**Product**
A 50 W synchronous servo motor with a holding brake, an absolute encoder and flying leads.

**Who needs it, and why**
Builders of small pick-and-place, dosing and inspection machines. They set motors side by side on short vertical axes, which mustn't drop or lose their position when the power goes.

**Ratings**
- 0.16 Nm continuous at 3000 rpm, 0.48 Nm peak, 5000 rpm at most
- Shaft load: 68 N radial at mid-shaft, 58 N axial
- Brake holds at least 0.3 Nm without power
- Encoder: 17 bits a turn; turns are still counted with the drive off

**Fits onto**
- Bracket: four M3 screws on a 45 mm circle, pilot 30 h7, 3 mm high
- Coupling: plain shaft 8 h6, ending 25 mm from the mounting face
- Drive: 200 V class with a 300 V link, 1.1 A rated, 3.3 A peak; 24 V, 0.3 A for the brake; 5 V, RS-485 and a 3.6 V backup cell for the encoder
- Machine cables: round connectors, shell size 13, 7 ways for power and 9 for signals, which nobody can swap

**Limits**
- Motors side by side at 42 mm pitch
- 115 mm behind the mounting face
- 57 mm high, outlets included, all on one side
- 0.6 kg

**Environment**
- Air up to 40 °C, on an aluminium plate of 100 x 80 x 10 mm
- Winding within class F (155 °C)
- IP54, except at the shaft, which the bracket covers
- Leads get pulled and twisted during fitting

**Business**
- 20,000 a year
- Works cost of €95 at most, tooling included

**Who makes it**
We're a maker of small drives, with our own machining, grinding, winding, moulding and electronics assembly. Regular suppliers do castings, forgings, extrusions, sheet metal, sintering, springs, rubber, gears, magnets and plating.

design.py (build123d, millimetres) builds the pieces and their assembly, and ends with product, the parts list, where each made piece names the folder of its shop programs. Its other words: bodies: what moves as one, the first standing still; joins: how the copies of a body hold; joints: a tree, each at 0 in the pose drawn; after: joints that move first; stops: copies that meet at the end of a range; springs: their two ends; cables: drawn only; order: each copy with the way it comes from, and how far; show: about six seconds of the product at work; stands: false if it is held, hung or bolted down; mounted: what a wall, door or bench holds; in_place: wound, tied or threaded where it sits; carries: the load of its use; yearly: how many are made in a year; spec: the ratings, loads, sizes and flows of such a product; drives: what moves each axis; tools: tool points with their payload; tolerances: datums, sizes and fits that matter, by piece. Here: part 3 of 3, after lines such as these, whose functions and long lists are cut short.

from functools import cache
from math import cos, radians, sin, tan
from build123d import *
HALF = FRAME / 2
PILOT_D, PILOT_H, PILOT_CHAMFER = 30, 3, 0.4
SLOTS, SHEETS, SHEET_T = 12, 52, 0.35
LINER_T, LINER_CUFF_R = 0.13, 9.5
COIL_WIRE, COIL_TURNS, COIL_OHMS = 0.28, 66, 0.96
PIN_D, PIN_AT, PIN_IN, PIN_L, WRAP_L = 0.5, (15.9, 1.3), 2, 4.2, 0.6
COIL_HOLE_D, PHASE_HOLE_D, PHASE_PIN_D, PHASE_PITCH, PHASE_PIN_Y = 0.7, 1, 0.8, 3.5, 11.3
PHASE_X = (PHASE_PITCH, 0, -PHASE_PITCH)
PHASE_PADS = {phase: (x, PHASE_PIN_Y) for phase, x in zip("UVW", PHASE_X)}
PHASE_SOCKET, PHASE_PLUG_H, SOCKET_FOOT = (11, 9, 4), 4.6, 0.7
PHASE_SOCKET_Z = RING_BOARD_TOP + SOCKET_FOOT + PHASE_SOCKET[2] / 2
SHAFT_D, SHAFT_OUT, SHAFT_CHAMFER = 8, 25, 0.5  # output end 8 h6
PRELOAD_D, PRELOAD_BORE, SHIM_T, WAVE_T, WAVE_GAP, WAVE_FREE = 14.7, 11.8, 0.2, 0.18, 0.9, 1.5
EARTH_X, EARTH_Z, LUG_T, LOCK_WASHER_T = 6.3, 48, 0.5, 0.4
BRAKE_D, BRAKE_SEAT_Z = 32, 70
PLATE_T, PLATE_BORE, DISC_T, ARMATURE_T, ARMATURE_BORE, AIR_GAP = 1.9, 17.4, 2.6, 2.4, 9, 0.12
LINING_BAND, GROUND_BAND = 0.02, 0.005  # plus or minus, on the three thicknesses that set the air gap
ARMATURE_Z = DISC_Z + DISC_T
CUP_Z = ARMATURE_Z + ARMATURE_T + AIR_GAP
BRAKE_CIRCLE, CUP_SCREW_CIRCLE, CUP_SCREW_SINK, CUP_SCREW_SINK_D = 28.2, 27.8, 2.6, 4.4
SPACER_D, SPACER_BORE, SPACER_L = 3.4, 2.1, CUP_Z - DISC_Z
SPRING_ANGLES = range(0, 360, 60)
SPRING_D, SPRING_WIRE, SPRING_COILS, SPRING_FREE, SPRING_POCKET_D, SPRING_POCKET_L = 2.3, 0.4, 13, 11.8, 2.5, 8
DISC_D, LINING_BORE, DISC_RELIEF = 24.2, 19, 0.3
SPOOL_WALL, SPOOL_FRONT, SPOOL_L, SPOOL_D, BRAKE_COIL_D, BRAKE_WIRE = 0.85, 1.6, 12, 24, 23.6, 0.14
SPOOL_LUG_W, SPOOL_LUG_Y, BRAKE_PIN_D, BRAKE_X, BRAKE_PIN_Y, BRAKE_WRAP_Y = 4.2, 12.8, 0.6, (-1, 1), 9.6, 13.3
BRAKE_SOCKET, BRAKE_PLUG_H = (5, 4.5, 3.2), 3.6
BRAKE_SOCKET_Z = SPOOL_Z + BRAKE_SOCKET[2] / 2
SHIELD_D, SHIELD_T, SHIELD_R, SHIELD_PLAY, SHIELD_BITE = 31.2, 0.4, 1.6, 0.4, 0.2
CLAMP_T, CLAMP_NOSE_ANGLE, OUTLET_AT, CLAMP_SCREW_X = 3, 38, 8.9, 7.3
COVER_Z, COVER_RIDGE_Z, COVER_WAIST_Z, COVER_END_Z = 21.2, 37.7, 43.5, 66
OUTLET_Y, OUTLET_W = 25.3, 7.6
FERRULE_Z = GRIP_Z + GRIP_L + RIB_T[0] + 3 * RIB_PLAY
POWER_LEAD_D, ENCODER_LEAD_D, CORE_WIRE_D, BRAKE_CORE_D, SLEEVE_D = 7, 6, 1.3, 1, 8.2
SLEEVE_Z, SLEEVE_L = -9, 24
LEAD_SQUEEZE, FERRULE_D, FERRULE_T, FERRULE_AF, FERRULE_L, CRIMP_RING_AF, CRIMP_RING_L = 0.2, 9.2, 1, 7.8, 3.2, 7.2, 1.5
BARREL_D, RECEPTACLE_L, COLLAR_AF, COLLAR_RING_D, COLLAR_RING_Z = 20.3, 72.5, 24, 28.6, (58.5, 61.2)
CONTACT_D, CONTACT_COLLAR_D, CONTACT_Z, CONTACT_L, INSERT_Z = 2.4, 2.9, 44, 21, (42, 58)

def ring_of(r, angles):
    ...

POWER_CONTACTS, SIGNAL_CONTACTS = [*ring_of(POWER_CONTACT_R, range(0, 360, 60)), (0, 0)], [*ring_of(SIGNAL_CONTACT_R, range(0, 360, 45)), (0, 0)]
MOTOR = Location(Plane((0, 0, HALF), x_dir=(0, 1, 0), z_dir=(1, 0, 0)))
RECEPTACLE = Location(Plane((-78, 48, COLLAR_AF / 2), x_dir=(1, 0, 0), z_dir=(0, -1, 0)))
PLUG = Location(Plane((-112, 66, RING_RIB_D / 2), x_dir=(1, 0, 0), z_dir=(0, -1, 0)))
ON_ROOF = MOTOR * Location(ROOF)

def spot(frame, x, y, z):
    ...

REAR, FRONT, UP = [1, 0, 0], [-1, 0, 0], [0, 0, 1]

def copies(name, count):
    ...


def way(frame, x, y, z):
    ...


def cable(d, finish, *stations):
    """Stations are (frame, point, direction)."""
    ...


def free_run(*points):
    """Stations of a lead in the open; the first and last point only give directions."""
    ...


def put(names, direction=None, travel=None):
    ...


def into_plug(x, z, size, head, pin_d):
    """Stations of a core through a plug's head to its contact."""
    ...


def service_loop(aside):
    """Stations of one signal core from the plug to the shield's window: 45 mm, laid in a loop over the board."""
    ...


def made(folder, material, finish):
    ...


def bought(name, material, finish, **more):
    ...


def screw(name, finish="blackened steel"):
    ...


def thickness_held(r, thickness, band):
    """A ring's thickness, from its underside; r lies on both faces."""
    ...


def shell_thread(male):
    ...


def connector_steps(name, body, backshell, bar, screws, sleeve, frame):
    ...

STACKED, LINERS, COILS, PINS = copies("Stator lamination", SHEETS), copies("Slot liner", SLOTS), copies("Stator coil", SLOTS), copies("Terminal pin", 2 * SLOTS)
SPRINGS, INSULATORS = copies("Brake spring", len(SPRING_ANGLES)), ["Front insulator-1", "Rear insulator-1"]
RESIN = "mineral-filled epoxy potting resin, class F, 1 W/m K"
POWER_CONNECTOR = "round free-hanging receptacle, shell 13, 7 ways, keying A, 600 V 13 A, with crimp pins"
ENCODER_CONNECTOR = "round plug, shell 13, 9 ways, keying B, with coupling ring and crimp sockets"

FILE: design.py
PHASE_HEADER, PHASE_PLUG = (f"{half}, keyed, with friction lock, 3 ways at {PHASE_PITCH} mm, 300 V 5 A" for half in ("shrouded board header", "crimp plug"))
BRAKE_HEADER, BRAKE_PLUG = (f"{half}, keyed, with friction lock, 2 ways at 2 mm, 100 V 2 A" for half in ("shrouded header with long pins", "crimp plug"))
PHASE_PINS, BRAKE_PINS = copies("Phase pin", len(PHASE_X)), copies("Brake pin", len(BRAKE_X))
JACKET_END_Z, SHELL_JACKET_Z = FERRULE_Z + FERRULE_L + 0.4, 18
OFF_ROOF = way(ON_ROOF, 0, 0, 1)
POWER_CORES = {"U": "red", "V": "white", "W": "black", "PE": "green", "Brake +": "yellow", "Brake -": "yellow"}
SIGNAL_CORES = {"Battery +": "red", "Battery -": "pink", "Data +": "blue", "Data -": "purple", "Screen": "green", "0 V": "black", "5 V": "white"}
SIGNAL_WIRE_D, SIGNAL_PITCH = 0.8, 0.85

product = {
    "name": "MSM019A servo motor, 50 W, with holding brake and absolute encoder",
    "yearly": 20000,
    "pieces": {
        "Stator housing": made("stator_housing", "aluminium A380", "aluminium"),
        "Brake housing": made("brake_housing", "aluminium A380", "aluminium"),
        "Bearing retainer": made("bearing_retainer", "steel DC01", "zinc steel"),
        "Stator lamination": made("stator_lamination", "electrical steel M270-35A", "grey steel"),
        "Front insulator": made("front_insulator", "PBT-GF30 V0", "white plastic"),
        "Rear insulator": made("rear_insulator", "PBT-GF30 V0", "white plastic"),
        "Connection board": made("connection_board", "FR4", "green"),
        "Shaft": made("shaft", "steel C45", "steel"),
        "Brake hub": made("brake_hub", "sintered steel", "steel"),
        "Friction disc": made("friction_disc", "bakelite", "brown plastic"),  # phenolic friction compound with a friction of 0.3 at least on ground steel
        "Fixed plate": made("fixed_plate", "steel DC01", "zinc steel"),
        "Armature": made("armature", "steel DC01", "zinc steel"),
        "Field cup": made("field_cup", "sintered steel", "blackened steel"),  # carbon-free soft-magnetic iron
        "Brake bobbin": made("brake_bobbin", "PBT-GF30 V0", "white plastic"),
        "Brake spring": made("brake_spring", "spring steel", "steel"),
        "Brake spacer": made("brake_spacer", "free-cutting steel 11SMnPb30", "steel"),
        "Encoder base": made("encoder_base", "PBT-GF30 V0", "black plastic"),
        "Encoder hub": made("encoder_hub", "aluminium 6061-T6", "aluminium"),
        "Encoder board": made("encoder_board", "FR4", "green"),
        "Shield": made("shield", "steel DC01", "zinc steel"),
        "Cap gasket": made("cap_gasket", "silicone", "#b9bc9c rubber"),
        "Encoder cap": made("encoder_cap", "PBT-GF30 V0", "#23262c plastic"),
        "Cable clamp": made("cable_clamp", "PBT-GF30 V0", "#23262c plastic"),
        "Grommet": made("grommet", "rubber NBR", "black rubber"),
        "Cover gasket": made("cover_gasket", "silicone", "#c5d0d6 rubber"),
        "Power cover": made("power_cover", "PBT-GF30 V0", "#23262c plastic"),
        "Warning label": made("warning_label", "PET", "#e4eaf6 plastic"),
        "Nameplate": made("nameplate", "PET", "#e4eaf6 plastic"),
        "Stator coil": bought(f"enamelled copper wire {COIL_WIRE} mm, class F, {COIL_TURNS} turns", "copper", "copper", grams=1.9),
        "Slot liner": bought(f"aramid insulating paper {LINER_T} mm, class H, folded", "aramid paper", "#e6dcc0 plastic", grams=0.05),
        "Terminal pin": bought(f"tinned terminal pin {PIN_D} x {PIN_L}", "phosphor bronze", "tin"),
        "Phase socket": bought(PHASE_HEADER, "PBT-GF30", "white plastic", grams=0.4),
        "Phase pin": bought(PHASE_HEADER, "brass C260", "tin"),
        "Phase plug": bought(PHASE_PLUG, "PBT-GF30", "white plastic", grams=0.4),
        "Phase contact": bought(PHASE_PLUG, "phosphor bronze", "tin"),
        "Brake socket": bought(BRAKE_HEADER, "PBT-GF30", "white plastic", grams=0.1),
        "Brake pin": bought(BRAKE_HEADER, "brass C260", "tin"),
        "Brake plug": bought(BRAKE_PLUG, "PBT-GF30", "white plastic", grams=0.1),
        "Brake contact": bought(BRAKE_PLUG, "phosphor bronze", "tin"),
        "Brake coil": bought(f"enamelled copper wire {BRAKE_WIRE} mm, class F, 1110 turns: 80 ohm, 24 V 0.3 A", "copper", "copper", grams=9.8),
        "Potting": bought(RESIN, "epoxy resin", "#3b3129 plastic", grams=7.4),
        "Brake potting": bought(RESIN, "epoxy resin", "#3b3129 plastic", grams=0.6),
        "Rotor magnet": bought("radially oriented NdFeB ring magnet N42SH, 8 poles skewed 15 deg, epoxy coated", "neodymium", "dark grey paint", grams=14.8),
        "Turn-count magnet": {"bought": "MAGNET 6x2"},  # magnetised across its diameter
        # Both bearings have C3 clearance for their m5 journals, and are sealed on both sides, with a grease for 150 C
        "Front bearing outer ring": {"bought": "BEARING 6900"},
        "Front bearing inner ring": {"bought": "BEARING 6900"},
        "Rear bearing outer ring": {"bought": "BEARING 696"},
        "Rear bearing inner ring": {"bought": "BEARING 696"},
        "Circlip": bought("circlip DIN 471 10 x 1", "spring steel", "blackened steel", flexible=True),
        "Shim": bought("bearing shim 11.8 x 14.7 x 0.2", "spring steel", "steel"),
        "Wave washer": bought(f"wave spring washer for 696, {WAVE_FREE} high when free, 20 N at {WAVE_GAP}", "spring steel", "blackened steel", flexible=True),
        "Code disc": bought("reflective chrome-on-glass code disc for iC-PZ, 20 mm, absolute", "glass", "chrome"),
        "Board socket": bought("side-entry board socket, keyed, 7 ways at 1 mm, 125 C", "LCP", "white plastic", grams=0.2),
        "Board plug": bought("crimp plug, keyed, 7 ways at 1 mm, 125 C", "PBT-GF30", "white plastic", grams=0.1),
        "Power ferrule": bought("flanged ferrule, hexagon-crimped on a 7 mm cable", "brass C260", "tin"),
        "Encoder ferrule": bought("ferrule, hexagon-crimped on a 6 mm cable", "brass C260", "tin"),
        "Lock washer": bought("serrated lock washer DIN 6798 A 2.7", "spring steel", "zinc steel"),
        "Cover washer": bought("spring washer DIN 127 B 2.2, captive on its screw", "spring steel", "blackened steel"),
        "Clamp washer": bought("spring washer DIN 127 B 2.2, captive on its screw", "spring steel", "blackened steel"),
        "Earth lug": bought("crimp ring terminal M2.5", "copper", "tin"),
        "Power receptacle": bought(POWER_CONNECTOR, "PA6-GF30", "#1c1c20 plastic", threads=shell_thread(True)),
        "Power contact": bought(POWER_CONNECTOR, "brass C260", "tin"),
        "Encoder plug": bought(ENCODER_CONNECTOR, "PA6-GF30", "#1c1c20 plastic", threads=shell_thread(True)),
        "Coupling ring": bought(ENCODER_CONNECTOR, "PA6-GF30", "#1c1c20 plastic"),
        "Signal contact": bought(ENCODER_CONNECTOR, "brass C260", "gold"),
        "Backshell": bought("connector backshell, shell 13", "PA6-GF30", "#1c1c20 plastic", threads=shell_thread(False)),
        "Clamp bar": bought("cable clamp bar for backshell 13", "PA6-GF30", "#1c1c20 plastic"),
        "Power sleeve": bought("heat-shrink sleeve on a 7 mm lead", "rubber", "#33363c rubber"),
        "Encoder sleeve": bought("heat-shrink sleeve on a 6 mm lead", "rubber", "#33363c rubber"),
        # Screws into metal, but for the earth screw, go in with a locking and sealing compound
        "Tie screw": screw("ISO4762 M3x45"),
        "Retainer screw": screw("ISO4762 M2.5x10"),
        "Brake screw": screw("ISO4762 M2x10"),
        "Spacer screw": screw("ISO4762 M2x10"),
        "Base screw": screw("ISO4762 M2x5"),
        "Hub set screw": screw("ISO4026 M2.5x3"),
        "Cap screw": screw("ISO4762 M2.5x30"),
        "Cover screw": screw("ISO7045 M2x8"),
        "Cover tail screw": screw("ISO7045 M2x10"),
        "Earth screw": screw("ISO7045 M2.5x4", "zinc steel"),
        "Board screw": screw("TAPPING 2.2x6.5", "zinc steel"),
        "Clamp screw": screw("TAPPING 2.2x9.5"),
        "Bar screw": screw("TAPPING 2.9x9.5", "zinc steel"),
    },
    "tolerances": {
        "Shaft": {"features": [{"at": [SHAFT_D / 2, 0, -SHAFT_OUT / 2], "size": "h6"}]},
        "Stator housing": {"features": [{"at": [0, -PILOT_D / 2, -PILOT_H / 2], "size": "h7"}]},
        "Friction disc": thickness_held((LINING_BORE + DISC_D) / 4, DISC_T, LINING_BAND),
        "Armature": thickness_held((ARMATURE_BORE + BRAKE_D) / 4, ARMATURE_T, GROUND_BAND),
        "Brake spacer": thickness_held((SPACER_BORE + SPACER_D) / 4, SPACER_L, GROUND_BAND),
    },
    "bodies": {
        "frame": ["Stator housing-1"],
        "rotor": ["Shaft-1", "Circlip-1", "Rotor magnet-1", "Brake hub-1", "Friction disc-1", "Front bearing inner ring-1", "Rear bearing inner ring-1",
                  "Encoder hub-1", "Hub set screw-1", "Code disc-1", "Turn-count magnet-1"],
        "armature": ["Armature-1"],
    },
    "joins": [
        *[[a, b, "press"] for a, b in zip(STACKED, STACKED[1:])],  # interlocked in the die
        *[[part, "Stator housing-1", "glue"] for part in (*STACKED, "Potting-1")],  # with a heat-conducting class F epoxy, cured at 100 C, so that the housing shrinks onto the stack and doesn't pull away when warm
        *[[pin, "Rear insulator-1", "glue"] for pin in PINS],
        *[[COILS[k // 2], pin, "solder"] for k, pin in enumerate(PINS)],
        *[[part, "Connection board-1", "solder"] for part in (*PINS, *PHASE_PINS)],
        *[["Potting-1", other, "glue"] for other in (*INSULATORS, *LINERS, *COILS, "Connection board-1", STACKED[0], STACKED[-1])],
        ["Rotor magnet-1", "Shaft-1", "glue"],  # with a silicone adhesive cured at 120 C, so that the warm core can't burst the ring, which is magnetised afterwards
        ["Brake hub-1", "Shaft-1", "glue"],
        *[[part, "Shaft-1", "press"] for part in ("Front bearing inner ring-1", "Rear bearing inner ring-1")],
        ["Circlip-1", "Shaft-1", "snap"],
        ["Brake coil-1", "Brake bobbin-1", "linked"],
        *[[pin, "Brake bobbin-1", "glue"] for pin in BRAKE_PINS],
        *[[pin, "Brake coil-1", "solder"] for pin in BRAKE_PINS],
        ["Brake bobbin-1", "Field cup-1", "glue"],
        *[["Brake potting-1", other, "glue"] for other in ("Field cup-1", "Brake bobbin-1", "Brake coil-1")],
        ["Code disc-1", "Encoder hub-1", "glue"],
        ["Turn-count magnet-1", "Encoder hub-1", "glue"],
        ["Shield-1", "Encoder cap-1", "glue"],
        ["Board socket-1", "Encoder board-1", "solder"],
        *[[f"{name} plug-1", f"{name} socket-1", "press"] for name in ("Phase", "Brake", "Board")],
        ["Warning label-1", "Stator housing-1", "glue"],
        ["Nameplate-1", "Encoder cap-1", "glue"],
    ],
    "joints": [
        {"name": "shaft", "type": "hinge", "on": "frame", "moves": "rotor", "at": spot(MOTOR, 0, 0, 0), "axis": REAR, "after": {"brake": AIR_GAP}},
        {"name": "brake", "type": "slide", "on": "frame", "moves": "armature", "at": spot(MOTOR, 0, 0, ARMATURE_Z), "axis": REAR, "range": [0, AIR_GAP]},
    ],
    "stops": [
        {"joint": "brake", "at": 0, "between": ["Armature-1", "Friction disc-1"]},
        {"joint": "brake", "at": AIR_GAP, "between": ["Armature-1", "Field cup-1"]},
    ],
    # Six springs of 10.8 N on two faces, mean radius 10.8 mm, friction 0.3: the brake holds 0.42 N m, with 0.8 deg of play either way.
    # Against their 65 N the coil pulls 144 N across the gap, and 103 N when hot and at 21.6 V.
    "springs": [
        {"copy": name, "from": ["armature", spot(MOTOR, *place, CUP_Z - AIR_GAP)], "to": ["frame", spot(MOTOR, *place, CUP_Z + SPRING_POCKET_L)]}
        for name, place in zip(SPRINGS, ring_of(BRAKE_CIRCLE / 2, SPRING_ANGLES))
    ],
    # 264 turns and 3.8 ohm a phase, eight poles. With skew, saturation and the magnet at 110 C the gap gives 0.167 N m at 1.05 A and 0.493 N m at 3.3 A;
    # iron and bearings take 0.007. 5000 rpm at most. The hot winding's 18 W, the iron's 1.3 W and the released brake's 5 W leave through housing and flange:
    # the winding reaches about 129 C in air of 40 C, on an aluminium mounting plate of 100 x 80 x 10.
    "drives": [{"joint": "shaft", "by": [STACKED[SHEETS // 2], "Rotor magnet-1"], "rated": 0.16, "peak": 0.48, "speed": 30000, "brake": True}],
    "tools": [{"on": "Shaft-1", "at": spot(MOTOR, 0, 0, -SHAFT_OUT / 2), "payload_kg": 6.9}],

    # Rails, all from the drive in its cabinet, which also holds the fuses, the motor's overload model and the stop circuit:
    #   phases U, V, W: 300 V link, 1.1 A rated, 3.3 A peak; power lead, cores of 0.5 mm2, to the plug on the connection board, and its twelve coils in star
    #   earth: power lead, to the ring lug on the brake housing, and through the bare joint and the tie screws to the stator housing
    #   brake: 24 V, 0.3 A from the drive's brake output; power lead, to the plug on the brake's bobbin. A stop or loss of power lets the springs apply it
    #   encoder: 5 V, 0.1 A, a 3.6 V backup cell and an RS-485 pair; encoder lead, to the plug on the encoder board, whose sensor has its own lamp
    "cables": [
        cable(POWER_LEAD_D, "black rubber", (MOTOR, (0, OUTLET_Y, JACKET_END_Z), (0, 0, -1)), (MOTOR, (0, OUTLET_Y, COVER_Z), (0, 0, -1)),
              *free_run((21, 0, 44.3), (13.8, 0.6, 44.8), (4.7, 3.2, 47.6), (-1.8, 9.6, 51.3), (-6.9, 19.5, 55.4), (-11.1, 31.3, 59.6), (-14.4, 46, 62.4), (-17.3, 60, 63), (-21, 76, 61),
                        (-31, 92, 53), (-49, 99, 40), (-67, 91, 26), (-76.5, 74, 14.8), (-78, 57, COLLAR_AF / 2)),
              (RECEPTACLE, (0, 0, SLEEVE_Z), (0, 0, 1)), (RECEPTACLE, (0, 0, SHELL_JACKET_Z), (0, 0, 1))),
        cable(ENCODER_LEAD_D, "black rubber", (ON_ROOF, (0, OUTLET_AT, -3), (0, 0, 1)), (ON_ROOF, (0, OUTLET_AT, 0), (0, 0, 1)),
              *free_run((87, 0, 47.4), (79.5, -0.5, 54.4), (68.8, -0.5, 60.4), (55.5, 1.5, 65.2), (36.5, 7.9, 70.5), (19, 15, 76), (7, 32, 78), (-3.5, 56, 78.5), (-16, 83, 76),
                        (-35, 108, 65), (-63, 120, 47), (-92, 114, 28), (-109, 94, 16), (-112, 75, 13.3)),
              (PLUG, (0, 0, SLEEVE_Z), (0, 0, 1)), (PLUG, (0, 0, SHELL_JACKET_Z), (0, 0, 1))),
        *[cable(CORE_WIRE_D, POWER_CORES[phase] + " plastic", (MOTOR, (0.4 * x, OUTLET_Y - 1.2, JACKET_END_Z), (0, 0, 1)), *into_plug(x, PHASE_SOCKET_Z, PHASE_SOCKET, PHASE_PLUG_H, PHASE_PIN_D))
          for phase, (x, _) in PHASE_PADS.items()],
        # The earth core goes round the phase plug, and so is the last to come taut
        cable(CORE_WIRE_D, "green plastic", (MOTOR, (-1.6, OUTLET_Y + 0.6, JACKET_END_Z), (0, 0, 1)), (MOTOR, (-4.2, 25, 37.6), (-0.8, -0.3, 1)), (MOTOR, (-6.6, 22.4, 43), (0, -0.5, 1)),
              (MOTOR, (-1.5, HALF + 1.25, EARTH_Z), (1, 0, 0)), (MOTOR, (EARTH_X - 4, HALF + 1.25, EARTH_Z), (1, 0, 0))),
        *[cable(BRAKE_CORE_D, "yellow plastic", (MOTOR, (0.55 * x + 0.7, OUTLET_Y + 1.2, JACKET_END_Z), (0, 0, 1)), (MOTOR, (x, OUTLET_Y + 0.6, 43), (0, -0.2, 1)),
                *into_plug(x, BRAKE_SOCKET_Z, BRAKE_SOCKET, BRAKE_PLUG_H, BRAKE_PIN_D))
          for x in BRAKE_X],
        *[cable(SIGNAL_WIRE_D, colour + " plastic", *service_loop(SIGNAL_PITCH * (k - 3)), (MOTOR, (SIGNAL_PITCH * (3 - k), SHIELD_D / 2, 95.8), (0, 1, -1)),
                (MOTOR, (0.7 * (3 - k), 19.6, 89.7 + 0.4 * (k % 2)), (0, 1, -0.6)), (ON_ROOF, (0.7 * (k - 3), OUTLET_AT + 0.4 * (k % 2), -3), (0, 0, 1)))
          for k, colour in enumerate(SIGNAL_CORES.values())],
        *[cable(d, colour + " plastic", (end, (0.4 * x, 0.4 * y, SHELL_JACKET_Z), (0, 0, 1)), (end, (x, y, INSERT_Z[0] - 2), (0, 0, 1)), (end, (x, y, CONTACT_Z + 3), (0, 0, 1)))
          for end, d, cores, places in ((RECEPTACLE, CORE_WIRE_D, POWER_CORES, POWER_CONTACTS), (PLUG, SIGNAL_WIRE_D, SIGNAL_CORES, SIGNAL_CONTACTS))
          for colour, (x, y) in zip(cores.values(), places)],
    ],
    "order": [
        put("Stator housing-1"),
        put(["Front bearing outer ring-1", "Front bearing inner ring-1"], REAR, 45),
        put("Bearing retainer-1", REAR, 40),
        put(copies("Retainer screw", 3), FRONT, 20),
        {"group": "stator", "steps": [
            put(STACKED[0]),
            *[put(sheet, REAR, 2) for sheet in STACKED[1:]],  # the die stacks them, one a stroke
            put("Front insulator-1", FRONT, 6),
            {"group": "terminals", "steps": [put("Rear insulator-1"), put(PINS, REAR, 5)]},
            put("@terminals", REAR, 6),
            put(LINERS, FRONT, 26),
            {"put": COILS, "in_place": "wound"},
            {"group": "star", "steps": [put("Connection board-1"), put(["Phase socket-1", *PHASE_PINS], REAR, 5)]},
            put("@star", REAR, 5),
            {"put": ["Potting-1"], "in_place": "poured"},
        ]},
        put("@stator", REAR, 34),  # bearing and retainer can't pass its bore, and so went first
        {"group": "rotor", "steps": [put("Shaft-1"), put("Rotor magnet-1", REAR, 76), put("Brake hub-1", REAR, 48)]},
        put("@rotor", REAR, 72),  # held between centres against the magnet's pull, with the bearing's inner ring backed from the front
        put("Circlip-1", FRONT, 32),
        {"group": "brake end", "steps": [
            put("Brake housing-1"),
            {"group": "brake", "steps": [
                put("Field cup-1"),
                {"group": "brake winding", "steps": [put("Brake bobbin-1"), put(["Brake socket-1", *BRAKE_PINS], UP, 6), {"put": ["Brake coil-1"], "in_place": "wound"}]},
                put("@brake winding", FRONT, 15),
                {"put": ["Brake potting-1"], "in_place": "poured"},
                put(SPRINGS, FRONT, 12),
                put(copies("Brake spacer", 3), FRONT, 10),
                put("Armature-1", FRONT, 10),
                put("Friction disc-1", FRONT, 10),  # centred on a dummy hub while the screws are tightened
                put("Fixed plate-1", FRONT, 10),
                put(copies("Spacer screw", 3), FRONT, 15),
            ]},
            put("@brake", FRONT, 34),
            put(copies("Brake screw", 3), REAR, 20),
        ]},
        put("@brake end", REAR, 52),  # with liquid gasket on the spigot; the shaft is turned until the hub finds the disc
        put(copies("Tie screw", 4), REAR, 50),
        put(["Rear bearing outer ring-1", "Rear bearing inner ring-1"], REAR, 20),  # the shaft's output end is backed; the open bore then centres both washers
        put("Wave washer-1", REAR, 15),
        put("Shim-1", REAR, 15),
        put("Encoder base-1", REAR, 15),
        put(copies("Base screw", 2), REAR, 20),
        put(["Phase plug-1", *copies("Phase contact", len(PHASE_X))], UP, 10),  # plugs, lug, gasket and ferrule come on the power lead
        put(["Brake plug-1", *copies("Brake contact", len(BRAKE_X))], UP, 10),
        put("Earth lug-1", UP, 10),
        put("Lock washer-1", UP, 10),
        put("Earth screw-1", UP, 10),
        put("Cover gasket-1", UP, 10),
        put("Power ferrule-1", UP, 12),
        put("Power cover-1", UP, 15),
        put(copies("Cover washer", 3), UP, 12),
        put([*copies("Cover screw", 2), "Cover tail screw-1"], UP, 20),
        {"group": "hub", "steps": [put("Encoder hub-1"), put("Turn-count magnet-1", REAR, 5)]},
        put("@hub", REAR, 15),
        put("Hub set screw-1", UP, 4),
        put("Code disc-1", REAR, 5),  # nudged under a microscope until its track runs true to 0.003 (1.3 arcmin) as the shaft turns; then its glue is cured by UV
        {"group": "board", "steps": [put("Encoder board-1"), put("Board socket-1", REAR, 5)]},
        put("@board", REAR, 5),
        put(copies("Board screw", 2), REAR, 12),  # the sensor then trims itself over a few turns, and the angle to the magnet is stored
        put("Cap gasket-1", REAR, 22),
        {"group": "cap", "steps": [
            put("Encoder cap-1"),
            put("Shield-1", FRONT, 25),
            put("Grommet-1", OFF_ROOF, 8),
            put("Encoder ferrule-1", OFF_ROOF, 8),  # on the lead, whose cores then hang out of the cap and take their plug
            put("Cable clamp-1", OFF_ROOF, 8),
            put(copies("Clamp washer", 2), OFF_ROOF, 5),
            put(copies("Clamp screw", 2), OFF_ROOF, 10),
        ]},
        {"put": ["Board plug-1"], "path": [[0, 0, -3.5], [8, 0, 0]]},
        put("@cap", REAR, 25),
        put(copies("Cap screw", 4), REAR, 35),
        put(["Warning label-1", "Nameplate-1"], [0, -1, 0], 5),
        *connector_steps("power connector", ["Power receptacle-1", *copies("Power contact", 6)], "Backshell-1", "Clamp bar-1", ["Bar screw-1", "Bar screw-2"], "Power sleeve-1", RECEPTACLE),
        *connector_steps("encoder connector", ["Encoder plug-1", "Coupling ring-1", *copies("Signal contact", 7)], "Backshell-2", "Clamp bar-2", ["Bar screw-3", "Bar screw-4"], "Encoder sleeve-1", PLUG),
    ],
    "show": [
        {"move": {"brake": AIR_GAP}, "seconds": 0.5},
        {"move": {"shaft": 720}, "seconds": 2},
        {"move": {"shaft": 630}, "seconds": 0.8},
        {"move": {"shaft": -360}, "seconds": 2.2},
        {"move": {"brake": 0}, "seconds": 0.5},
    ],
    "stands": False,
    "mounted": ["Stator housing-1"],
    "carries": [{"on": ["Shaft-1"], "newtons": 68}],
    "spec": {
        "grams": 530,
        "volts": 200,
        "watts": 50,
        "ip": 54,
        "mates": [["Stator housing-1", "PCD 45"]],
        "loads": [{"on": "Shaft-1", "newtons": 58, "way": REAR, "at": spot(MOTOR, 0, 0, -SHAFT_OUT)}, {"joint": "shaft", "newton_metres": 0.48}],
    },
}
